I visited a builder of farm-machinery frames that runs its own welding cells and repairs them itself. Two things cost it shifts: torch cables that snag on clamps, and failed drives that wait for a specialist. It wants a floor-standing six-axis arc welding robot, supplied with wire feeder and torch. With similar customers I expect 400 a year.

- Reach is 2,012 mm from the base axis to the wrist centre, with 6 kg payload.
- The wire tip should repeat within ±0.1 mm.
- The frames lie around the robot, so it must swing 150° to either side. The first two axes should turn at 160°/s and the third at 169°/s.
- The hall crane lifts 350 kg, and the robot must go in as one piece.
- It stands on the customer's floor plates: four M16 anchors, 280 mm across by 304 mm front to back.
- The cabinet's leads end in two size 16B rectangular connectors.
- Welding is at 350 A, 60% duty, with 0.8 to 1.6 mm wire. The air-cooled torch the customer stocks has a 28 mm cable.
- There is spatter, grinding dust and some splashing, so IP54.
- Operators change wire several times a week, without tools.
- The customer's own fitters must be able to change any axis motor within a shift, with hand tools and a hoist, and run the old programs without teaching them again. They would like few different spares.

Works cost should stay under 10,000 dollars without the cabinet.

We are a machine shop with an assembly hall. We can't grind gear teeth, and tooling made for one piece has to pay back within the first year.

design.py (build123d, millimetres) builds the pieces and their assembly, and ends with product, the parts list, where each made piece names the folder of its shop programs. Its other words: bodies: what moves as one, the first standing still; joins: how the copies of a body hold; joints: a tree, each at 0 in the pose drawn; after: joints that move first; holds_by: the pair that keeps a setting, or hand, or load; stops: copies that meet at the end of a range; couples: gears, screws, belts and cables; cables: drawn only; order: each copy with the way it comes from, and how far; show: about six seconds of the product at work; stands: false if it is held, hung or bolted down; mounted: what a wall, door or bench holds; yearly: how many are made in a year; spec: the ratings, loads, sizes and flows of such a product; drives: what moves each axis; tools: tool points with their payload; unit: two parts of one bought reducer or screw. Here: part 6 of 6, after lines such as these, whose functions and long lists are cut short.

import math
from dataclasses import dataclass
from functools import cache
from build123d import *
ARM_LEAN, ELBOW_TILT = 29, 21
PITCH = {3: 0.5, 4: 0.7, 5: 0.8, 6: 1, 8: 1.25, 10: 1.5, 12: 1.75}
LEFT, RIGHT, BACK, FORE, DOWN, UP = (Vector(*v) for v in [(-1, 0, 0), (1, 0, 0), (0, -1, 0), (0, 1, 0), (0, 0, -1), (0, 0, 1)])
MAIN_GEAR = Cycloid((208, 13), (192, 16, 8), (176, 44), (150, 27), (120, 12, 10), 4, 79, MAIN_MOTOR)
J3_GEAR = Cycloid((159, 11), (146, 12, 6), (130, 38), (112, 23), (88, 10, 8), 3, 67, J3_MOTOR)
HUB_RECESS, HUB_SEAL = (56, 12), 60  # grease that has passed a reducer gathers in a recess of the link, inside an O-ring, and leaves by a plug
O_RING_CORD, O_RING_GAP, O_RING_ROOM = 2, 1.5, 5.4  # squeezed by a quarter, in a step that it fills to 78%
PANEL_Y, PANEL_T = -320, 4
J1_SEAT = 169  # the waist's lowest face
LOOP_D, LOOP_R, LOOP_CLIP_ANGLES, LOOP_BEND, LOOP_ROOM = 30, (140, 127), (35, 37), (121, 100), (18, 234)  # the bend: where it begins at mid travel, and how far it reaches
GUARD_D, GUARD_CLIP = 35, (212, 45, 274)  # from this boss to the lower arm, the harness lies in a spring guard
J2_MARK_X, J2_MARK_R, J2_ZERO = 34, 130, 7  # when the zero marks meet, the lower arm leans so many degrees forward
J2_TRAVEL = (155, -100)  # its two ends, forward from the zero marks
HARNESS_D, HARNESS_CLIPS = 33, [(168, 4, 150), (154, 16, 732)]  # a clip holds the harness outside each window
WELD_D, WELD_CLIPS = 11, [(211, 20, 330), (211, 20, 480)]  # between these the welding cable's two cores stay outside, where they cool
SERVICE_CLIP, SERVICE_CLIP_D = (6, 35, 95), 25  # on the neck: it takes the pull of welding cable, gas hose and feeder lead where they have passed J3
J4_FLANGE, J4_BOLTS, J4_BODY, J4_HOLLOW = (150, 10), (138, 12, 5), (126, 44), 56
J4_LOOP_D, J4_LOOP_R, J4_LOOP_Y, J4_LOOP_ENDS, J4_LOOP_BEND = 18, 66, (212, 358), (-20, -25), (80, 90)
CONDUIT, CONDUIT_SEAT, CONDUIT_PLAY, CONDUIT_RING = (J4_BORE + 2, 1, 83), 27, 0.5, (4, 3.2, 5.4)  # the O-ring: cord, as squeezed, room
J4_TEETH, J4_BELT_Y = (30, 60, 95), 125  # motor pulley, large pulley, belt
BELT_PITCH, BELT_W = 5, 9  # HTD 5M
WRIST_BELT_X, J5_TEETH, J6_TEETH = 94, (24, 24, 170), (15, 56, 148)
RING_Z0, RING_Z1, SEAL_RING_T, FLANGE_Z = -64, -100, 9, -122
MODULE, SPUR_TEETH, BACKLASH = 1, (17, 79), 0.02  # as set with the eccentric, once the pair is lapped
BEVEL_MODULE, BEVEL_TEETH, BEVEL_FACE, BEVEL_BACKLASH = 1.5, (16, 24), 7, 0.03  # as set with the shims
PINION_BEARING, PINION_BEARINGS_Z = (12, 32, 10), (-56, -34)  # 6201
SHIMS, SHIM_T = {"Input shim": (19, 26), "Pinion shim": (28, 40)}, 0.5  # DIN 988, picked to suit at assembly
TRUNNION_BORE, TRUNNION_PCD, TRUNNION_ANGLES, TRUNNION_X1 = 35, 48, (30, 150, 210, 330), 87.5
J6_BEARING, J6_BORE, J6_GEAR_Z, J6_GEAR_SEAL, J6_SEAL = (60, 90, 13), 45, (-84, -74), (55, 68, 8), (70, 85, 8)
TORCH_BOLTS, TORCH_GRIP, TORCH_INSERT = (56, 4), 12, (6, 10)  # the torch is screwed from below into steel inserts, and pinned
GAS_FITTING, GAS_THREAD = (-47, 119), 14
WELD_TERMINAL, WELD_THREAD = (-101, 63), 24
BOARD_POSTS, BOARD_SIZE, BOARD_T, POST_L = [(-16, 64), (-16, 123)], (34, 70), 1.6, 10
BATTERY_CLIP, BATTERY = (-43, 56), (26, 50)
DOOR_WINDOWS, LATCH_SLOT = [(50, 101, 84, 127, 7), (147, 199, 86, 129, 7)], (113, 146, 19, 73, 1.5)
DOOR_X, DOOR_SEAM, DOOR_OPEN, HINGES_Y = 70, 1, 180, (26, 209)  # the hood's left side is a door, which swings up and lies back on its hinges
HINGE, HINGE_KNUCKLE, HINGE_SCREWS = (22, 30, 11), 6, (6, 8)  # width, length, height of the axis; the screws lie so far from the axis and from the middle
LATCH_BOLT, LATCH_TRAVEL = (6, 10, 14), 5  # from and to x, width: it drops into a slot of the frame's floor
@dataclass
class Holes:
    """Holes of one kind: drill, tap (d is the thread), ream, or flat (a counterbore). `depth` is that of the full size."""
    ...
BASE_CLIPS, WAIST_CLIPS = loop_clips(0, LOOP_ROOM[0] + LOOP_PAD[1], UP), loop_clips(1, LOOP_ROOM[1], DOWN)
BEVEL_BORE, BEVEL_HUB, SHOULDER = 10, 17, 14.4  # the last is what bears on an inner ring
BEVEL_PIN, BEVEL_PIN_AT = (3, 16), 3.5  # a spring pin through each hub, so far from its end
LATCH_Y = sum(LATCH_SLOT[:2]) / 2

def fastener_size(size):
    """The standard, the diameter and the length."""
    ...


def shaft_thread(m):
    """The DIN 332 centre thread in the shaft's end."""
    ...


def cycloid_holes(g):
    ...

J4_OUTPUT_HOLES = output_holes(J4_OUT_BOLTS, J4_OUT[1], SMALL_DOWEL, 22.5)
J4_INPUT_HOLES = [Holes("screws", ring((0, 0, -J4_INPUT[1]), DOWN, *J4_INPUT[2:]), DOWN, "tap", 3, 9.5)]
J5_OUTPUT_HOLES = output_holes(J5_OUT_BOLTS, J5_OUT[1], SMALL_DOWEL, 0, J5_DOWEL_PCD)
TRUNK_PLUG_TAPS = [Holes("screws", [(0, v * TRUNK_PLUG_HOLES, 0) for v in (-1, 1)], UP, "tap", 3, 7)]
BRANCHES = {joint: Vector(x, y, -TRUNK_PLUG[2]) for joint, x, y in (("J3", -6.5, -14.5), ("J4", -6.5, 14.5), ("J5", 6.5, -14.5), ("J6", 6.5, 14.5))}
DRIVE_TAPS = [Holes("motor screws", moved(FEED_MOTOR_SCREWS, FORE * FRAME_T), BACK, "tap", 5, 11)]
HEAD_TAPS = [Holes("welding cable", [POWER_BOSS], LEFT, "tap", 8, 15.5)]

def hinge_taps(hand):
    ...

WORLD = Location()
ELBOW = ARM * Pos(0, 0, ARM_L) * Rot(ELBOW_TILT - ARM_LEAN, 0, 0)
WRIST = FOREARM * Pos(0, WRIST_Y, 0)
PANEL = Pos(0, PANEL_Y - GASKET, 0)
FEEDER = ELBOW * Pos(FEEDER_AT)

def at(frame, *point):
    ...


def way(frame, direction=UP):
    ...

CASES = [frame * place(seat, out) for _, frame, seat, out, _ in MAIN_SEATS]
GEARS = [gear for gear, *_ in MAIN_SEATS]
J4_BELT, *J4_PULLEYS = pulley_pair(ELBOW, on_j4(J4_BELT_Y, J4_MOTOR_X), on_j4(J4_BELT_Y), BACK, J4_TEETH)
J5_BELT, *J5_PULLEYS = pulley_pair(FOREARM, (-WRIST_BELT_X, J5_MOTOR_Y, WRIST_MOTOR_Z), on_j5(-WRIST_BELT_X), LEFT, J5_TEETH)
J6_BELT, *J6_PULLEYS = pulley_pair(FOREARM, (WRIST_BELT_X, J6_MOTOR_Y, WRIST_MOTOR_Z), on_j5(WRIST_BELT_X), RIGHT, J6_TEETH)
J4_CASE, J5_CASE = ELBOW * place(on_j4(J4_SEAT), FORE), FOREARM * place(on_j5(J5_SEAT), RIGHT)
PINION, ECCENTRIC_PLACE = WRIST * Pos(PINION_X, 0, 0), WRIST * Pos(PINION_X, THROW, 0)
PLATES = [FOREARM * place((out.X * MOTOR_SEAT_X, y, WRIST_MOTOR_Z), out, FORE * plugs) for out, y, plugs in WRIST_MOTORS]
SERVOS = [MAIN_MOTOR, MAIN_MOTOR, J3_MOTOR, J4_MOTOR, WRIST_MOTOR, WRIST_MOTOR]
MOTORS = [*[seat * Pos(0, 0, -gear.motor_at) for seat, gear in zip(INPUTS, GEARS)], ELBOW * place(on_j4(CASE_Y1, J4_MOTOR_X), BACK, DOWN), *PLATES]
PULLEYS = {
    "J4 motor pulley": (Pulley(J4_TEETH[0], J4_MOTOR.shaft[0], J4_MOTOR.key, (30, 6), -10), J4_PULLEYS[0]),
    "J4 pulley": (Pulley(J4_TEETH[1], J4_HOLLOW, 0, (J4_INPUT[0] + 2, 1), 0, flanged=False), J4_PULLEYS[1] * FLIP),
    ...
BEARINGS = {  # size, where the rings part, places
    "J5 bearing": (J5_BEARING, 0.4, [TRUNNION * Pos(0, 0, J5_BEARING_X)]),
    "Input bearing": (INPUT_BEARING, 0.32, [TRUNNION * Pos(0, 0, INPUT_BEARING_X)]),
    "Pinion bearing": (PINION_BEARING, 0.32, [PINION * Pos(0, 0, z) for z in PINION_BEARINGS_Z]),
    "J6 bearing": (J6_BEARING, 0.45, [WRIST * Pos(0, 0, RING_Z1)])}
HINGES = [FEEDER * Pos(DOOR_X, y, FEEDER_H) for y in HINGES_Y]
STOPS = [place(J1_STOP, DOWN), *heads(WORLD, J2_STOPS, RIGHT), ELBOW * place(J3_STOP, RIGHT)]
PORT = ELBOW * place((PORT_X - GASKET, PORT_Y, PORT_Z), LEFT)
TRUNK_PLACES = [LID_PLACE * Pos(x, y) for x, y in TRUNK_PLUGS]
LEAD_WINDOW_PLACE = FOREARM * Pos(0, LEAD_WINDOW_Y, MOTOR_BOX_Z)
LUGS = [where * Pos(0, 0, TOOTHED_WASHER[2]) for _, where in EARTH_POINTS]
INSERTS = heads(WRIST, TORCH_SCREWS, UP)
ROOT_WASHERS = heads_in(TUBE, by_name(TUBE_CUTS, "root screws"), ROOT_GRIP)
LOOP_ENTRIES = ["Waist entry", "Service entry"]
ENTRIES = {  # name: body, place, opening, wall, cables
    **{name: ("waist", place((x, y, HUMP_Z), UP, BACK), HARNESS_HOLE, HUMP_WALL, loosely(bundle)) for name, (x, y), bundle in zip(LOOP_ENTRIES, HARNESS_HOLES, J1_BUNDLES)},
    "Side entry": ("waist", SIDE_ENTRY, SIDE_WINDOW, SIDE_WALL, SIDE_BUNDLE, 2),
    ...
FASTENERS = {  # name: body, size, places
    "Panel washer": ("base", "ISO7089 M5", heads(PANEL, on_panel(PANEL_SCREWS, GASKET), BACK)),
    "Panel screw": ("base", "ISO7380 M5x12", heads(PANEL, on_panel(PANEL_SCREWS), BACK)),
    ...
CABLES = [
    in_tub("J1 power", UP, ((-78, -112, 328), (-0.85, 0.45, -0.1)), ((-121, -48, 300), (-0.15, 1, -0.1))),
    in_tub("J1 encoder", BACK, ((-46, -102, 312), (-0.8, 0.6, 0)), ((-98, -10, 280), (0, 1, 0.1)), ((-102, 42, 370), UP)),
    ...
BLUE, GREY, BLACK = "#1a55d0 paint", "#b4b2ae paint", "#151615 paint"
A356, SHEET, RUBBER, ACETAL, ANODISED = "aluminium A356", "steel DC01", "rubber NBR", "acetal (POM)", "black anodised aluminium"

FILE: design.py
MADE = {  # name: material, finish
    "Base": ("cast iron", BLUE), "Panel": (SHEET, BLUE), "Panel gasket": ("foam", "black rubber"), "Battery board": ("FR4", "green plastic"),
    "Waist": ("ductile iron", BLUE), "Tub cover": (SHEET, BLUE), "Stop": ("alloy steel 42CrMo4", "blackened steel"), "Lower arm": ("ductile iron", BLUE),
    "Elbow": (A356, BLUE), "Port plate": (SHEET, BLUE), "Port gasket": (RUBBER, "black rubber"), "Lid": (SHEET, BLUE), "Lid gasket": ("foam", "black rubber"),
    "Belt gasket": (RUBBER, "black rubber"), "Belt cover": (A356, BLUE), "Mouth bush": (ACETAL, "black plastic"),
    "Tube": (A356, BLUE), "Conduit": ("aluminium 6063-T6", ANODISED),
    "Forearm": (A356, BLUE), "Motor plate": ("mild steel S235", "zinc steel"), "Side gasket": (RUBBER, "black rubber"), "Left cover": (A356, BLUE), "Right cover": (A356, BLUE),
    "Wrist": (A356, BLUE), "Trunnion": ("steel C45", "steel"), "Input shaft": ("alloy steel 42CrMo4", "steel"), "Pinion shaft": ("alloy steel 42CrMo4", "steel"), "Spacer": ("steel C45", "steel"),
    "Hollow gear": ("alloy steel 42CrMo4", "steel"), "Liner": (ACETAL, "black plastic"), "Seal ring": ("aluminium 6061-T6", BLUE), "Flange": ("alloy steel 42CrMo4", "steel"),
    "Eccentric": ("steel C45", "steel"), "Torch mount": ("phenolic laminate", "black plastic"),
    "Shelf": (SHEET, BLUE), "Tray": (SHEET, BLUE), "Rail": (SHEET, BLUE), "Feeder frame": (SHEET, GREY), "Feeder hood": (SHEET, GREY), "Hood end": (SHEET, GREY),
    "Feeder door": (SHEET, GREY), "Door end": (SHEET, GREY), "Hood pane": ("acrylic", "#1c1d1f plastic")}


def threads(*holes):
    return [{"male": False, "d": h.d, "pitch": PITCH[h.d], "from": at(WORLD, p), "to": at(WORLD, Vector(p) - h.out * h.depth)} for h in holes if h.kind == "tap" for p in h.at]


def thread(male, d, z0, z1, pitch=None):
    return [{"male": male, "d": d, "pitch": pitch or PITCH[d], "from": [0, 0, z0], "to": [0, 0, z1]}]


def unit(bought, parts):
    """The pieces of one bought unit: name, material, finish, grams, and threads if it has any."""
    return {name: {"bought": bought, "material": material, "finish": finish, "grams": grams, **({"threads": more[0]} if more else {})} for name, material, finish, grams, *more in parts}


def servo(joint, rating, grams):
    shares = [("motor", "aluminium", BLACK, 0.24), ("stator", "steel", "copper", 0.4), ("rotor", "steel", "steel", 0.2, threads(shaft_thread(SERVOS[int(joint[1]) - 1]))),
              ("brake", "steel", "blackened steel", 0.15), ("encoder", "PBT-GF30", "green plastic", 0.01)]
    return unit(f"AC servo motor {rating}, with oil seal, 24 V brake and absolute encoder",
                [(f"{joint} {part}", material, finish, round(grams * share), *more) for part, material, finish, share, *more in shares])


def cycloid(joint, gear, rating, grams):
    return unit(f"cycloidal reducer, two-stage, {MAIN_RATIO} to 1, {rating}", [
        (f"{joint} reducer case", "steel", BLUE, grams[0]), (f"{joint} reducer output", "steel", BLUE, grams[1], threads(*cycloid_holes(gear))), (f"{joint} input gear", "steel", "steel", grams[2])])


def bearing(name, bought, grams):
    return unit(bought, [(f"{name} {part} ring", "bearing steel", "ground steel", g) for part, g in zip(("outer", "inner"), grams)])


def pulley_entry(name, grams):
    p = PULLEYS[name][0]
    if not p.key:
        return unit(f"timing pulley HTD 5M, {p.teeth} teeth, {BELT_W} mm belt, bore {p.bore}, with recess and six bolt holes", [(name, "aluminium 6061", "aluminium", grams)])
    hole = Holes("set screw", [(0, p.rim, p.screw_z)], FORE, "tap", p.screw, p.rim - p.bore / 2 - 0.4 * p.key)
    return unit(f"timing pulley HTD 5M, {p.teeth} teeth, {BELT_W} mm belt, bore {p.bore}", [(name, "aluminium 6061", "aluminium", grams, threads(hole))])


def bevel_entry(k, name, grams):
    return unit(f"bevel gear, case-hardened, lapped as a pair, module {BEVEL_MODULE}, {BEVEL_TEETH[k]} teeth, bore {BEVEL_BORE}, with cross hole", [(name, "steel", "blackened steel", grams)])


def soft(name, bought, grams):
    return {name: {"bought": bought, "material": "rubber", "finish": "black rubber", "grams": grams}}


MAIN_RATIO, J4_RATIO, J5_RATIO = 126, 50, 80
PIECES = {
    **{name: {"folder": name.lower().replace(" ", "_"), "material": material, "finish": finish} for name, (material, finish) in MADE.items()},
    **{name: {"bought": size} for name, (_, size, _) in FASTENERS.items()},
    "J6 zero pin": {"bought": FASTENERS["J6 zero pin"][1], "finish": BLUE},
    **{name: {"bought": f"slotted spring pin ISO 8752 {BEVEL_PIN[0]} x {BEVEL_PIN[1]}, heavy duty, 6.32 kN", "material": "spring steel", "finish": "oiled spring steel", "grams": 0.53, "flexible": True}
       for name in ("Bevel pinion pin", "Bevel gear pin")},
    **{name: {"bought": f"shim ring DIN 988 {hole} x {outside} x {SHIM_T}", "material": "spring steel", "finish": "steel", "grams": round((outside ** 2 - hole ** 2) / 325, 1)}
       for name, (hole, outside) in SHIMS.items()},
    **unit("toothed lock washer DIN 6798 A, M4", [("Earth washer", "spring steel", "zinc steel", 0.15)]),
    **unit("conical spring washer DIN 6796, M8", [("Weld lug washer", "spring steel", "zinc steel", 3.1)]),
    **unit("parallel key DIN6885 A 5 x 5 x 12, steel C45", [("J6 key", "steel C45", "steel", 2.1)]),
    **unit("spherical washer with conical seat DIN 6319 C and D, M6, hardened", [("Root washer", "steel", "blackened steel", 2.3)]),
    **unit("threaded insert M6 outside, M4 inside, 10 long", [("Torch insert", "steel", "zinc steel", 1.1, [*thread(True, TORCH_INSERT[0], 0, TORCH_INSERT[1]), *thread(False, 4, 0, TORCH_INSERT[1])])]),
    **servo("J1", "130 frame, 3 kW, 9.5 N m, 220 V 13 A", 12500), **servo("J2", "130 frame, 3 kW, 9.5 N m, 220 V 13 A", 12500), **servo("J3", "90 frame, 1 kW, 3.2 N m, 220 V 5.5 A", 4200),
    **servo("J4", "60 frame, 400 W, 1.27 N m, 220 V 2.8 A", 1700), **servo("J5", "60 frame, 200 W, 0.64 N m, 220 V 1.6 A", 1300), **servo("J6", "60 frame, 200 W, 0.64 N m, 220 V 1.6 A", 1300),
    **cycloid("J1", MAIN_GEAR, "1,000 N m", (4100, 7750, 450)), **cycloid("J2", MAIN_GEAR, "1,000 N m", (4100, 7750, 450)), **cycloid("J3", J3_GEAR, "412 N m", (2100, 3900, 300)),
    # made for hollow wrists, with a thin wave bearing: it bears what a standard unit of size 32 does
    **unit(f"strain wave reducer, large bore unit 40, {J4_RATIO} to 1, 76 N m, sealed hollow shaft {J4_HOLLOW}", [
        ("J4 circular spline", "steel", "steel", 1700), ("J4 flexspline", "steel", "steel", 1750, threads(*J4_OUTPUT_HOLES)), ("J4 wave generator", "steel", "steel", 1150, threads(*J4_INPUT_HOLES))]),
    **unit(f"strain wave reducer, shaft unit 20, {J5_RATIO} to 1, 34 N m", [
        ("J5 circular spline", "steel", "steel", 500), ("J5 flexspline", "steel", "steel", 370, threads(*J5_OUTPUT_HOLES)), ("J5 wave generator", "steel", "steel", 80)]),
    **{name: {"bought": f"ORING {d}x{O_RING_CORD}"} for k, g in enumerate(GEARS)
       for name, d in ((f"J{k + 1} reducer O-ring", g.body[0]), (f"J{k + 1} motor O-ring", g.motor.spigot[0]), (f"J{k + 1} output O-ring", HUB_SEAL))},
    "Conduit O-ring": {"bought": f"ORING {CONDUIT[0]}x{CONDUIT_RING[0]}"},
    **{name: {"bought": f"ORING {d}x{O_RING_CORD}"} for name, d in (("Trunnion O-ring", TRUNNION_BORE), ("J6 O-ring", J6_BEARING[1]))},
    **{f"{joint} belt": {"bought": f"timing belt round-tooth {BELT_PITCH} mm, {BELT_W} wide, endless, {teeth[2] * BELT_PITCH} long, {teeth[2]} teeth", "material": "rubber", "finish": "black rubber",
                         "grams": round(0.155 * teeth[2]), "flexible": True} for joint, teeth in (("J4", J4_TEETH), ("J5", J5_TEETH), ("J6", J6_TEETH))},
    **pulley_entry("J4 motor pulley", 65), **pulley_entry("J4 pulley", 145), **pulley_entry("J5 motor pulley", 47), **pulley_entry("J5 pulley", 47),
    **pulley_entry("J6 motor pulley", 20), **pulley_entry("J6 pulley", 168), **bevel_entry(0, "Bevel pinion", 21), **bevel_entry(1, "Bevel gear", 42),
    **bearing("J5 bearing", "thin section bearing 60 x 78 x 10, radial, sealed, 11.4 kN", (60, 45)),
    **bearing("J6 bearing", "crossed roller bearing 60 x 90 x 13, split outer ring, 24.3 kN", (173, 127)),
    **bearing("Input bearing", "double-row angular contact ball bearing 3000, 10 x 26 x 12, sealed, 5.7 kN", (19, 10)),
    **{f"Pinion bearing {part} ring": {"bought": "BEARING 6201"} for part in ("outer", "inner")},
    **soft("Gear seal", "rotary shaft seal 55 x 68 x 8, type A, nbr", 18), **soft("Flange seal", "rotary shaft seal 70 x 85 x 8, type A, nbr", 27),
    **soft("Mouth seal", "rotary shaft seal 52 x 65 x 8, type A, nbr", 17),
    **soft("Top cap", "sealing end cap 40 x 7, nbr", 10), **soft("Side cap", "sealing end cap 35 x 4, nbr", 6), **soft("Hole plug", "blind rubber grommet 14 mm, for an 8 mm wall", 3),
    **soft("Waist entry", "split rubber grommet 36 mm, for five cables, 6 to 14 mm", 10), **soft("Service entry", "split rubber grommet 36 mm, for five cables, 8 to 11 mm", 10),
    **soft("Side entry", "split rubber grommet 26 x 46, for seven cables", 11), **soft("Spout entry", "split rubber grommet 36 mm, for two cables", 12),
    **soft("Port entry", "split rubber grommet 25 mm, for four cables", 4), **soft("Feeder entry", "split rubber grommet 26 mm, for two cables", 5),
    **soft("Weld entry", "split rubber grommet 26 mm, for two cables of 11 mm", 4), **soft("Window plug", "blind rubber grommet plate 86 x 36", 34),
    **unit("polyurethane tube 35 x 50, 90 Shore A, cut 24 long", [("Stop sleeve", "rubber", BLUE, 29)]),
    **unit("oiled felt strip 6 x 4, 1,034 long", [("Drum seal", "felt", "black rubber", 9)]), **unit("oiled felt strip 4 x 4, 509 long", [("Barrel seal", "felt", "black rubber", 3)]),
    **unit("bare ring terminal 4 mm2, M4", [("Earth lug", "copper, tinned", "tin", 1.2)]), **unit("tubular cable lug 70 mm2, M8", [("Weld lug", "copper, tinned", "tin", 42)]),
    **unit("heavy-duty rectangular connector size 16B, modular, 9 poles 40 A and 29 poles 10 A, keyed, with latches and gasket",
           [("Connector housing", "aluminium", BLUE, 290), ("Connector hood", "aluminium", BLACK, 260)]),
    **unit("circular flange socket, 7 poles, keyed, 10 A, with gasket", [("Feeder socket", "zinc", BLUE, 45)]),
    **unit("bulkhead gas fitting M14 x 1.5, for 8 mm hose, with sealing ring", [("Gas fitting", "brass", BLUE, 38, thread(True, GAS_THREAD, 0, -14, 1.5))]),
    **unit("panel nut M14 x 1.5", [("Gas nut", "brass", "brass", 8, thread(False, GAS_THREAD, 0, 6, 1.5))]),
    **unit("insulated welding feed-through 400 A, M24 x 1.5, with sealing ring", [("Weld terminal", "brass", BLUE, 190, thread(True, WELD_THREAD, 0, -16, 1.5))]),
    **unit("panel nut M24 x 1.5", [("Terminal nut", "PA6", "black plastic", 3, thread(False, WELD_THREAD, 0, 6, 1.5))]),
    **unit("male-female hexagon standoff M3 x 10 + 4, brass", [("Board post", "brass", "brass", 2, thread(True, 3, 0, -PANEL_T) + thread(False, 3, POST_L, POST_L - 7))]),
    **{name: {"bought": f"retaining clamp DIN 3016-1, {d} x {band}, rubber-lined", "material": "zinc steel", "finish": "zinc steel", "grams": grams}
       for name, d, band, grams in (("Battery clip", BATTERY[0], 9, 8), ("Loop clip", LOOP_D, 15, 20), ("Guard clip", GUARD_D, 15, 23), ("Harness clip", HARNESS_D, 15, 22),
                                    ("Weld clip", 2 * WELD_D, 15, 16), ("Service clip", SERVICE_CLIP_D, 15, 17), ("J4 loop clip", J4_LOOP_D, 15, 14))},
    **unit("screw-down cable saddle 14 x 38, with strap", [("Saddle", "PA6", "black plastic", 3)]),
    **unit("primary lithium battery ER26500, 3.6 V 8.5 Ah, with fuse, lead and plug", [("Battery", "steel", "#6a3fa0 plastic", 55)]),
    **unit("keyed harness distributor with four latching plugs, 6 poles 20 A each", [("Trunk plug", "PA6-GF30", "black plastic", 30, threads(*TRUNK_PLUG_TAPS)), ("Branch plug", "PA6-GF30", "black plastic", 5)]),
    **unit("keyed bulkhead plug pair, 24 poles 5 A", [("Root plug", "PA6-GF30", "black plastic", 14)]),
    **unit("block hinge 22 x 30, zinc die-cast, tapped M3, stops at 180 degrees", [(name, "zinc", BLACK, 22, threads(hinge_taps(hand))) for name, hand in (("Hood leaf", 1), ("Door leaf", -1))]),
    **unit("flush slide latch 33 x 54, snap-in, sprung", [("Latch case", "PA6", "black plastic", 10), ("Latch slider", "PA6", "black plastic", 9)]),
    **unit("DC wire feed motor 24 V 80 W", [("Feed motor", "steel", BLACK, 1900)]),
    **unit("four-roll MIG feed unit with gas solenoid, for 0.8 to 1.6 mm", [
        ("Feed gear case", "aluminium", "aluminium", 1300, threads(*DRIVE_TAPS)), ("Feed insulator", "PA6-GF30", "#1a55d0 plastic", 260),
        ("Feed head", "aluminium", GREY, 720, threads(*HEAD_TAPS)), ("Feed rolls", "steel", "steel", 480), ("Wire inlet", "PA6", "black plastic", 8)]),
    **unit("air-cooled MIG robot torch 350 A with shock sensor", [
        ("Shock sensor", "aluminium", BLACK, 480), ("Neck holder", "aluminium", "#77787a paint", 110), ("Torch neck", "copper", "#3a3b3c paint", 270), ("Contact tip", "copper", "copper", 52),
        ("Nozzle", "copper", "#b5793a paint", 115)])}

COUNTS = {
    **{name: len(places) for name, (_, _, places) in FASTENERS.items()}, **{f"{name} {part} ring": len(places) for name, (_, _, places) in BEARINGS.items() for part in ("outer", "inner")},
    **dict.fromkeys(("Connector housing", "Connector hood", "Board post", "Trunk plug", "Hole plug", "Motor plate", "Side gasket", "Hood end", "Door end", "Hood leaf", "Door leaf", "Guard clip", "Weld clip"), 2),
    "Loop clip": len(BASE_CLIPS + WAIST_CLIPS), "Branch plug": len(BRANCHES) * len(TRUNK_PLACES),
    "Stop": len(STOPS), "Stop sleeve": len(STOPS), "Earth washer": len(LUGS), "Earth lug": len(LUGS), "Root washer": len(ROOT_WASHERS), "Torch insert": len(INSERTS)}


def copies(names):
    """All copies of the pieces in a list with commas; a name that ends in its number is that copy alone."""
    return [copy for name in names.split(", ") for copy in ([name] if name[-2] == "-" else [f"{name}-{k + 1}" for k in range(COUNTS.get(name, 1))])]


def fixed(joint):
    return ", ".join(f"{joint} {part}" for part in ("motor", "stator", "brake", "encoder"))


def stops(*numbers):
    return ", ".join(f"Stop-{k}, Stop sleeve-{k}" for k in numbers)


def earths(*numbers):
    return ", ".join(f"Earth washer-{k}, Earth lug-{k}" for k in numbers)


FEED_DRIVE = "Feed gear case, Feed insulator, Feed head, Feed rolls, Wire inlet"
TORCH = "Shock sensor, Neck holder, Torch neck, Contact tip, Nozzle"
BODIES = {
    "base": "Base, Panel gasket, Panel, Connector housing, Connector hood, Feeder socket, Gas fitting, Gas nut, Weld terminal, Terminal nut, Board post, Battery board, Battery clip, Battery, "
            f"{earths(1, 2)}, Loop clip-1, Loop clip-2, Drum seal, J1 reducer output, J1 output O-ring",
    "waist": f"Waist, Waist entry, Service entry, Side entry, Loop clip-3, Loop clip-4, Guard clip-1, Tub cover, {stops(1, 2, 3)}, {earths(3)}, J1 reducer case, J1 reducer O-ring, J1 motor O-ring, {fixed('J1')}, "
             f"J2 reducer case, J2 reducer O-ring, J2 motor O-ring, {fixed('J2')}",
    "arm": f"Lower arm, Guard clip-2, Harness clip, Weld clip, {earths(4)}, J2 reducer output, J2 output O-ring, J3 reducer output, J3 output O-ring",
    "elbow": f"Elbow, {stops(4)}, J3 reducer case, J3 reducer O-ring, J3 motor O-ring, {fixed('J3')}, J4 circular spline, {fixed('J4')}, J4 belt, Belt gasket, Belt cover, Mouth seal, Mouth bush, Barrel seal, "
             f"J4 loop clip, Service clip, Spout entry, Port gasket, Port plate, Port entry, Feeder entry, Weld entry, Lid gasket, Lid, Trunk plug, Branch plug, {earths(5)}, "
             f"Shelf, Tray, Rail, Feeder frame, Feeder hood, Hood end, Hood leaf, Feed motor, {FEED_DRIVE}, Weld lug, Weld lug washer",
    "door": "Feeder door, Door end, Hood pane, Door leaf, Latch case",
    "latch": "Latch slider",
    "forearm": f"Forearm, Tube, Saddle, Conduit, Conduit O-ring, Root washer, J4 flexspline, Hole plug, Window plug, Root plug, Motor plate, {fixed('J5')}, {fixed('J6')}, J5 belt, J6 belt, "
               "J5 circular spline, J5 bearing outer ring, Side gasket, Left cover, Right cover",
    "wrist": "Wrist, J5 flexspline, Trunnion, Trunnion O-ring, J5 bearing inner ring, Input bearing outer ring, Pinion bearing outer ring, Top cap, Side cap, Gear seal, "
             "Eccentric, Pinion shim, Input shim, J6 bearing outer ring, J6 O-ring, Seal ring, Flange seal",
    "flange": f"Flange, Hollow gear, Liner, J6 bearing inner ring, Torch mount, Torch insert, {TORCH}",
    **{f"{joint} rotor": f"{joint} rotor, {joint} input gear" for joint in ("J1", "J2", "J3")},
    **{f"{joint} rotor": f"{joint} rotor, {joint} motor pulley" for joint in ("J4", "J5", "J6")},
    "J4 input": "J4 wave generator, J4 pulley",
    "J5 input": "J5 wave generator, J5 pulley",
    "J6 input": "Input shaft, J6 key, Input bearing inner ring, Bevel pinion, J6 pulley",
    "J6 pinion": "Pinion shaft, Pinion bearing inner ring, Spacer, Bevel gear"}


def hinge(name, on, moves, frame, axis=UP, limits=None):
    return {"name": name, "type": "hinge", "on": on, "moves": moves, "at": at(frame), "axis": way(frame, axis), **({"range": limits} if limits else {})}


def put(names, frame=WORLD, direction=UP, travel=0):
    step = {"put": [names] if names[0] == "@" else copies(names)}
    return [{**step, "from": way(frame, direction), "travel": travel} if travel else step]


def drive(names, beyond=4):
    """Screws, nuts, washers and pins go in along their own axes: one step for each direction."""
    steps = {}
    for name in names.split(", "):
        _, size, places = FASTENERS[name]
        for k, where in enumerate(places):
            step = steps.setdefault((name, *[round(v, 3) for v in way(where)]), {"put": [], "from": way(where), "travel": fastener_size(size)[2] + beyond})
            step["put"].append(f"{name}-{k + 1}")
    return list(steps.values())


def group(name, *steps):
    return [{"group": name, "steps": [step for some in steps for step in some]}]


def whole(joint):
    return f"{fixed(joint)}, {joint} rotor"


def both(name, k=None):
    return ", ".join(f"{name} {part} ring" + (f"-{k}" if k else "") for part in ("outer", "inner"))


def main_reducer(k):
    joint = f"J{k + 1}"
    return [*put(f"{joint} reducer O-ring", CASES[k], UP, 20), *put(f"{joint} reducer case, {joint} reducer output", CASES[k], UP, 120), *drive(f"{joint} reducer screw, {joint} dowel")]


def main_motor(k):
    """The reducer's input gear is screwed to the motor on the bench. The two go in together, and come out again by the motor's four screws."""
    joint = f"J{k + 1}"
    return [*group(f"{joint} drive", put(whole(joint)), put(f"{joint} input gear", MOTORS[k], UP, 60), drive(f"{joint} gear screw")),
            *put(f"{joint} motor O-ring", MOTORS[k], DOWN, 20), *put(f"@{joint} drive", MOTORS[k], DOWN, 110), *drive(f"{joint} motor screw")]


def earth_on(k, screw):
    return [*put(f"Earth washer-{k}", LUGS[k - 1], UP, 5), *put(f"Earth lug-{k}", LUGS[k - 1], UP, 5), *drive(screw)]


def stop_on(k):
    return [*group(f"stop {k}", put(f"Stop-{k}"), put(f"Stop sleeve-{k}", STOPS[k - 1], DOWN, 55)), *put(f"@stop {k}", STOPS[k - 1], UP, 32)]


def snap_in(name, side=UP):
    _, where, _, wall, *_ = ENTRIES[name]
    return put(name, where, side, wall + 6)


def wrist_motor(k):
    joint, plate = f"J{k + 5}", PLATES[k]
    return [*group(f"{joint} drive", put(whole(joint)), put(f"Motor plate-{k + 1}", plate, UP, 40), drive(f"{joint} motor screw"), put(f"{joint} motor pulley", plate, UP, 30), drive(f"{joint} motor set screw")),
            *put(f"@{joint} drive", plate, UP, 150)]


ORDER = [
    *put("Base"), *drive("Base plug, Base grease plug"), *put("Loop clip-1, Loop clip-2", WORLD, UP, 40), *drive("Loop clip screw"), *earth_on(2, "Base earth screw"),
    *put("Drum seal, J1 output O-ring", WORLD, UP, 10),
    *group("waist", put("Waist"), main_reducer(0), stop_on(1), stop_on(2), stop_on(3), *[snap_in(name) for name in (*LOOP_ENTRIES, "Side entry")],
           put("Loop clip-3, Loop clip-4", WORLD, DOWN, 70), put("Guard clip-1", WORLD, RIGHT, 20), drive("Waist clip screw"), earth_on(3, "Waist earth screw"), drive("Waist grease plug", 140), main_motor(0)),
    *put("@waist", WORLD, UP, 120), *drive("J1 output screw"), *main_reducer(1), *main_motor(1),
    *group("arm", put("Lower arm"), put("J2 output O-ring, J3 output O-ring", WORLD, LEFT, 10), drive("Arm grease plug"), earth_on(4, "Arm earth screw")),
    *put("@arm", WORLD, RIGHT, 200), *drive("J2 output screw"),
    *group("elbow", put("Elbow"), main_reducer(2), stop_on(4), drive("Elbow grease plug"), main_motor(2), snap_in("Spout entry", DOWN), drive("Cover dowel")),
    *put("@elbow", WORLD, LEFT, 150), *drive("J3 output screw"),
    # J4
    *group("J4 gear", put("J4 circular spline, J4 flexspline, J4 wave generator"), put("J4 pulley", ELBOW, BACK, 20), drive("J4 pulley screw, J4 dowel")), *put("@J4 gear", ELBOW, BACK, 100),
    *drive("J4 reducer screw"), *put("Barrel seal", ELBOW, FORE, 10),
    *group("J4 drive", put(whole("J4")), put("J4 motor pulley", ELBOW, BACK, 35), drive("J4 motor set screw")), *put("@J4 drive", ELBOW, FORE, 60), *drive("J4 motor washer, J4 motor screw"),
    {"put": copies("J4 belt"), "in_place": "wound"},  # the endless belt is slipped over the flangeless pulley, and the motor is then pushed out
    # the loop is strapped into the tube on the bench; as the tube goes in, its tail is drawn into the cable box
    *group("tube", put("Tube"), put("Saddle", ELBOW, BACK, 80), drive("Saddle screw"), put("Conduit O-ring", ELBOW, BACK, 15)), *put("@tube", ELBOW, FORE, 120),
    *drive("J4 output washer, J4 output screw, Root dowel"), *put("J4 loop clip", ELBOW, UP, 135), *put("Service clip", ELBOW, UP, 20), *drive("Elbow clip screw", 125),
    *group("forearm", put("Forearm"), put("Root plug", ELBOW, BACK, 25), drive("Root plug screw"), put("Conduit", ELBOW, BACK, 30)), *put("@forearm", ELBOW, FORE, 440),
    *put("Root washer", ELBOW, FORE, 215), *drive("Root screw", 170), *put("Hole plug", ELBOW, FORE, 14),
    # J5 and J6
    *group("J6 output", put("Hollow gear"), put(both("J6 bearing"), WRIST, DOWN, 15), put("Liner", WRIST, UP, 35), drive("Gear dowel")),
    *group("seal ring", put("Seal ring"), put("Flange seal", WRIST, DOWN, 12), drive("J6 zero pin")),
    *group("wrist", put("Wrist"), put("Gear seal", WRIST, DOWN, 40), put("@J6 output", WRIST, DOWN, 50), put("J6 O-ring", WRIST, DOWN, 10), put("@seal ring", WRIST, DOWN, 15), drive("Seal ring screw"),
           put("Flange", WRIST, DOWN, 20), drive("Flange screw, Tool dowel, Wrist grease plug"), put("Trunnion O-ring", WRIST, RIGHT, 10)),
    *put("@wrist", WRIST, FORE, 140),
    *group("J5 gear", put("J5 circular spline, J5 flexspline, J5 wave generator"), put("J5 pulley", WRIST, LEFT, 30), drive("J5 set screw, J5 dowel")), *put("@J5 gear", WRIST, LEFT, 60),
    *drive("J5 reducer screw, J5 output screw"),
    # the eccentric sets the spur gears' play, and then the two shims set the bevel gears'; neither the eccentric nor the trunnion is bonded in
    *group("pinion", put("Pinion shaft"), put(both("Pinion bearing", 1), WRIST, UP, 55), put("Spacer", WRIST, UP, 45), put(both("Pinion bearing", 2), WRIST, UP, 30), put("Eccentric", WRIST, DOWN, 65),
           put("Bevel gear", WRIST, UP, 20), drive("Bevel gear pin")),
    *put("Pinion shim", WRIST, UP, 95), *put("@pinion", WRIST, UP, 130), *drive("Eccentric screw, Bevel grease plug"),
    *group("input", put("Input shaft"), put(both("Input bearing"), WRIST, LEFT, 30), put("Bevel pinion", WRIST, LEFT, 20), drive("Bevel pinion pin")),
    *group("trunnion", put("Trunnion"), put(both("J5 bearing"), WRIST, LEFT, 25), put("Input shim", WRIST, LEFT, 25), put("@input", WRIST, LEFT, 40)),
    *put("@trunnion", WRIST, RIGHT, 50), *drive("Trunnion screw"),
    *put("J6 key", WRIST, RIGHT, 20), *put("J6 pulley", WRIST, RIGHT, 25), *drive("J6 set screw"), *put("Top cap", WRIST, UP, 12), *put("Side cap", WRIST, LEFT, 10),
    *wrist_motor(0), *wrist_motor(1), *drive("Plate washer, Plate screw"), *put("Window plug", LEAD_WINDOW_PLACE, DOWN, 10),
    {"put": copies("J5 belt, J6 belt"), "in_place": "wound"},  # slipped over the flangeless pulleys with the motors slid forward, and tensioned by sliding them back
    # connectors and covers, once the cables are drawn in
    *group("panel", put("Panel"), put("Connector housing-1, Connector hood-1", PANEL, BACK, 20), put("Connector housing-2, Connector hood-2", PANEL, BACK, 20),
           put("Feeder socket, Gas fitting, Weld terminal", PANEL, BACK, 35), drive("Connector screw, Socket screw"), put("Gas nut, Terminal nut, Board post", PANEL, FORE, 30),
           put("Battery board", PANEL, FORE, 20), put("Battery clip", PANEL, FORE, 20), drive("Board screw, Battery clip screw"), earth_on(1, "Panel earth screw"), put("Battery", PANEL, DOWN, 40)),
    *put("Panel gasket", PANEL, BACK, 20), *drive("Panel washer"), *put("@panel", PANEL, BACK, 60), *drive("Panel screw"),
    *put("Guard clip-2, Harness clip, Weld clip", WORLD, RIGHT, 20), *drive("Harness clip screw"), *put("Tub cover", WORLD, UP, 20), *drive("Tub cover screw"),
    *group("port", put("Port plate"), snap_in("Port entry")), *put("Port gasket", PORT, UP, 10), *put("@port", PORT, UP, 20), *drive("Port screw"),
    *group("lid", put("Lid"), *[put(f"Trunk plug-{k + 1}, " + ", ".join(copies("Branch plug")[4 * k:4 * k + 4]), ELBOW, DOWN, 10) for k in (0, 1)], drive("Trunk plug screw"), earth_on(5, "Lid earth screw")),
    *put("Lid gasket", ELBOW, UP, 10), *drive("Lid washer"), *put("@lid", ELBOW, UP, 50), *drive("Lid screw"),
    *group("belt cover", put("Belt cover"), put("Mouth bush", ELBOW, FORE, 45), put("Mouth seal", ELBOW, FORE, 35)),
    *put("Belt gasket", ELBOW, BACK, 20), *put("@belt cover", ELBOW, BACK, 35), *drive("Belt cover screw"),
    *put("Side gasket-1", ELBOW, LEFT, 20), *put("Left cover", ELBOW, LEFT, 30), *put("Side gasket-2", ELBOW, RIGHT, 20), *put("Right cover", ELBOW, RIGHT, 30), *drive("Side cover screw"),
    # feeder and torch
    *[step for name in ("Shelf", "Tray", "Rail") for step in group(name.lower(), put(name), drive(f"{name} nut"))],
    *put("@shelf", ELBOW, BACK, 80), *drive("Shelf tab screw, Shelf screw"), *put("@tray", ELBOW, UP, 30), *drive("Tray screw"),
    *put("@rail", ELBOW, UP, 40), *drive("Rail screw"), *put("Feeder frame", ELBOW, UP, 30), *drive("Feeder screw"), *snap_in("Feeder entry", DOWN), *snap_in("Weld entry", DOWN),
    *put(FEED_DRIVE, ELBOW, UP, 200), *put("Feed motor", ELBOW, BACK, 30), *drive("Feed motor screw"), *put("Weld lug", ELBOW, LEFT, 60), *put("Weld lug washer", ELBOW, LEFT, 10), *drive("Weld lug screw"),
    *group("door", put("Feeder door"), put("Door end-1", ELBOW, BACK, 10), put("Door end-2", ELBOW, FORE, 10), put("Hood pane", ELBOW, RIGHT, 20), put("Latch case, Latch slider", ELBOW, RIGHT, 20)),
    *group("hood", put("Feeder hood"), put("Hood end-1", ELBOW, BACK, 10), put("Hood end-2", ELBOW, FORE, 10), *[put(f"Hood leaf-{k}, Door leaf-{k}", ELBOW, UP, 10) for k in (1, 2)], drive("Hinge screw"),
           put("@door", ELBOW, LEFT, 30), drive("Door screw")),
    *put("@hood", ELBOW, UP, 220), *drive("Hood screw"),
    *group("mount", put("Torch mount"), put("Torch insert", WRIST, DOWN, 14)), *put("@mount", WRIST, DOWN, 20), *drive("Tool washer, Tool screw"),
    *group("torch", put(TORCH), put("Torch dowel", WRIST, UP, 30)), *put("@torch", WRIST, DOWN, 40), *drive("Torch screw, Torch set screw")]

JOINS = {
    "press": [
        ("J1 dowel", "J1 reducer output"), ("J2 dowel", "J2 reducer output"), ("J3 dowel", "J3 reducer output"), ("J4 dowel", "J4 flexspline"), ("J5 dowel", "J5 flexspline"),
        ("Root dowel", "Tube"), ("Tool dowel", "Flange"), ("Bevel pinion pin", "Input shaft"), ("Bevel gear pin", "Pinion shaft"), ("Shelf nut", "Shelf"), ("Tray nut", "Tray"), ("Rail nut", "Rail"),
        ("J5 bearing inner ring", "Trunnion"), ("Input bearing inner ring", "Input shaft"), ("Pinion bearing inner ring", "Pinion shaft"),
        ("J6 bearing inner ring, Gear dowel", "Hollow gear"), ("Gear seal, Top cap, Side cap", "Wrist"), ("Flange seal, J6 zero pin", "Seal ring"), ("J5 bearing outer ring", "Forearm"),
        ("Stop-1, Stop-2, Stop-3", "Waist"), ("Stop-4, Cover dowel", "Elbow"), ("Mouth seal, Mouth bush", "Belt cover"), ("Torch dowel", "Shock sensor")],
    "glue": [
        ("Input bearing outer ring", "Trunnion"), ("Pinion bearing outer ring", "Eccentric"),
        ("Conduit", "Forearm"), ("Hood pane", "Feeder door"), ("Drum seal", "Base"), ("Barrel seal", "Elbow")],
    "snap": [("Waist entry, Service entry, Side entry", "Waist"), ("Spout entry", "Elbow"), ("Port entry", "Port plate"), ("Feeder entry, Weld entry", "Feeder frame"), ("Window plug, Hole plug", "Forearm"),
             ("Latch case", "Feeder door")],
    "weld": [("Hood end", "Feeder hood"), ("Door end", "Feeder door")], "clamp": [("Battery", "Battery clip")]}

TAUGHT = [  # seconds, whether the arc burns, J1 to J6
    # a straight fillet seam, 510 long, on the left
    (0.8, False, 13.4, -17.3, -38.3, 61.2, 55.4, 15.9), (0.2, False, 19.1, -21, -41.1, 71.6, 62.1, 23.9),
    (0.35, True, 16.2, -32.4, -30.2, 71.7, 60.2, 26.2), (0.35, True, 14, -42.9, -18.2, 68.8, 58.1, 24.5), (0.35, True, 12.4, -53.1, -4.8, 64, 55.7, 20),
    (0.2, False, 8.7, -50.5, -1.3, 57, 50, 13.8),
    # once round the foot of a pipe, 140 across, on the right
    (0.7, False, -18, -27.2, -27.3, 0.1, 35.3, -176.9),
    (0.25, True, -24.2, -31.7, -22.8, 1.8, 34.5, -124.8), (0.25, True, -25.6, -40.5, -13, 2.1, 32.1, -78.2), (0.25, True, -22.5, -48, -3.6, 1.3, 29.1, -36.8),
    (0.25, True, -17.3, -50.7, 0, -0.1, 27.9, 2.2), (0.25, True, -12.1, -47.4, -4.4, -1.4, 29.4, 41.4), (0.25, True, -9.4, -39.4, -14.2, -2.2, 32.4, 83.2),
    (0.25, True, -11.4, -30.8, -23.6, -1.7, 34.7, 130.5), (0.25, True, -18, -27.2, -27.3, 0.1, 35.3, 183.1),
    (1, False, 0, 0, 0, 0, 0, 0)]

product = {
    "name": "Six-axis arc welding robot",
    "yearly": 400,
    "pieces": PIECES,
    "bodies": {body: copies(", ".join([names, *[name for name, (on, _, _) in FASTENERS.items() if on == body]])) for body, names in BODIES.items()},
    "joins": [[copy, f"{host}-1", kind] for kind, pairs in JOINS.items() for names, host in pairs for copy in copies(names)],
    "joints": [
        hinge("J1", "base", "waist", Pos(0, 0, J1_SEAT), UP, [-165, 165]),
        hinge("J2", "waist", "arm", CASES[1], UP, [-end - J2_ZERO - ARM_LEAN for end in J2_TRAVEL]),
        hinge("J3", "arm", "elbow", CASES[2], UP, [-80 + ARM_LEAN - ELBOW_TILT, 155 + ARM_LEAN - ELBOW_TILT]),
        hinge("J4", "elbow", "forearm", J4_CASE, UP, [-190, 190]),
        hinge("J5", "forearm", "wrist", WRIST, RIGHT, [90 - 110, 90 + 105]),
        hinge("J6", "wrist", "flange", WRIST * Pos(0, 0, RING_Z1), UP, [-210, 210]),
        *[hinge(f"J{k + 1} rotor", on, f"J{k + 1} rotor", MOTORS[k]) for k, on in enumerate(("waist", "waist", "elbow", "elbow", "forearm", "forearm"))],
        hinge("J4 input", "elbow", "J4 input", J4_PULLEYS[1]), hinge("J5 input", "forearm", "J5 input", J5_PULLEYS[1]),
        hinge("J6 input", "wrist", "J6 input", J6_PULLEYS[1]), hinge("J6 pinion", "wrist", "J6 pinion", PINION * Pos(0, 0, PINION_BEARINGS_Z[1])),
        {**hinge("door", "elbow", "door", HINGES[0] * Pos(0, 0, HINGE[2]), FORE, [0, DOOR_OPEN]), "after": {"latch": LATCH_TRAVEL}, "holds_by": "hand"},
        {"name": "latch", "type": "slide", "on": "door", "moves": "latch", "at": at(FEEDER, LATCH_BOLT[0], LATCH_Y, LATCH_SLOT[2]), "axis": way(FEEDER), "range": [0, LATCH_TRAVEL], "holds_by": "hand"}],
    "stops": [{"joint": joint, "at": end, "between": copies(pair)} for joint, end, pair in (
        ("door", 0, "Feeder door, Feeder frame"), ("door", DOOR_OPEN, "Door leaf-1, Hood leaf-1"), ("latch", 0, "Latch slider, Latch case"), ("latch", LATCH_TRAVEL, "Latch slider, Latch case"))],
    "couples": [
        *[{"follows": f"{joint} rotor", "drive": joint, "ratio": hand * MAIN_RATIO, "between": copies(f"{joint} input gear, {joint} reducer output"), "unit": True} for joint, hand in (("J1", 1), ("J2", 1), ("J3", -1))],
        {"follows": "J4 input", "drive": "J4", "ratio": J4_RATIO, "between": copies("J4 wave generator, J4 flexspline"), "unit": True},
        {"follows": "J5 input", "drive": "J5", "ratio": J5_RATIO, "between": copies("J5 wave generator, J5 flexspline"), "unit": True},
        {"follows": "J6 pinion", "drive": "J6", "ratio": -SPUR_TEETH[1] / SPUR_TEETH[0], "between": copies("Pinion shaft, Hollow gear")},
        {"follows": "J6 input", "drive": "J6 pinion", "ratio": BEVEL_TEETH[1] / BEVEL_TEETH[0], "between": copies("Bevel pinion, Bevel gear")},
        *[{"follows": f"{joint} rotor", "drive": shaft, "between": copies(f"{joint} motor pulley, {joint} pulley"), "belt": f"{joint} belt-1"}
          for joint, shaft in (("J4", "J4 input"), ("J5", "J5 input"), ("J6", "J6 input"))]],
    # rated and peak: the motor's torque (three times at the peak) through its gearing at 85%, or what the reducer or the J6 teeth bear, if that is less
    "drives": [{"joint": joint, "by": copies(f"{joint} stator, {joint} rotor"), "rated": rated, "peak": peak, "speed": speed, "brake": True, **({"with": "J5"} if joint == "J6" else {})}
               for joint, rated, peak, speed in (("J1", 1000, 2450, 160), ("J2", 1000, 2450, 160), ("J3", 340, 1000, 169), ("J4", 76, 216, 301), ("J5", 34, 74, 338), ("J6", 14, 28, 535))],
    "tools": [{"on": "Flange-1", "at": at(WRIST, 0, 0, FLANGE_Z), "payload_kg": 6}],
    "cables": CABLES,
    "order": ORDER,
    "show": [{"move": {f"J{k}": angle for k, angle in enumerate(angles, 1)}, "seconds": seconds, "steady": arc} for seconds, arc, *angles in TAUGHT],
    "stands": False,
    "mounted": ["Base-1"],
    "spec": {"grams": 303000, "ip": 54}}
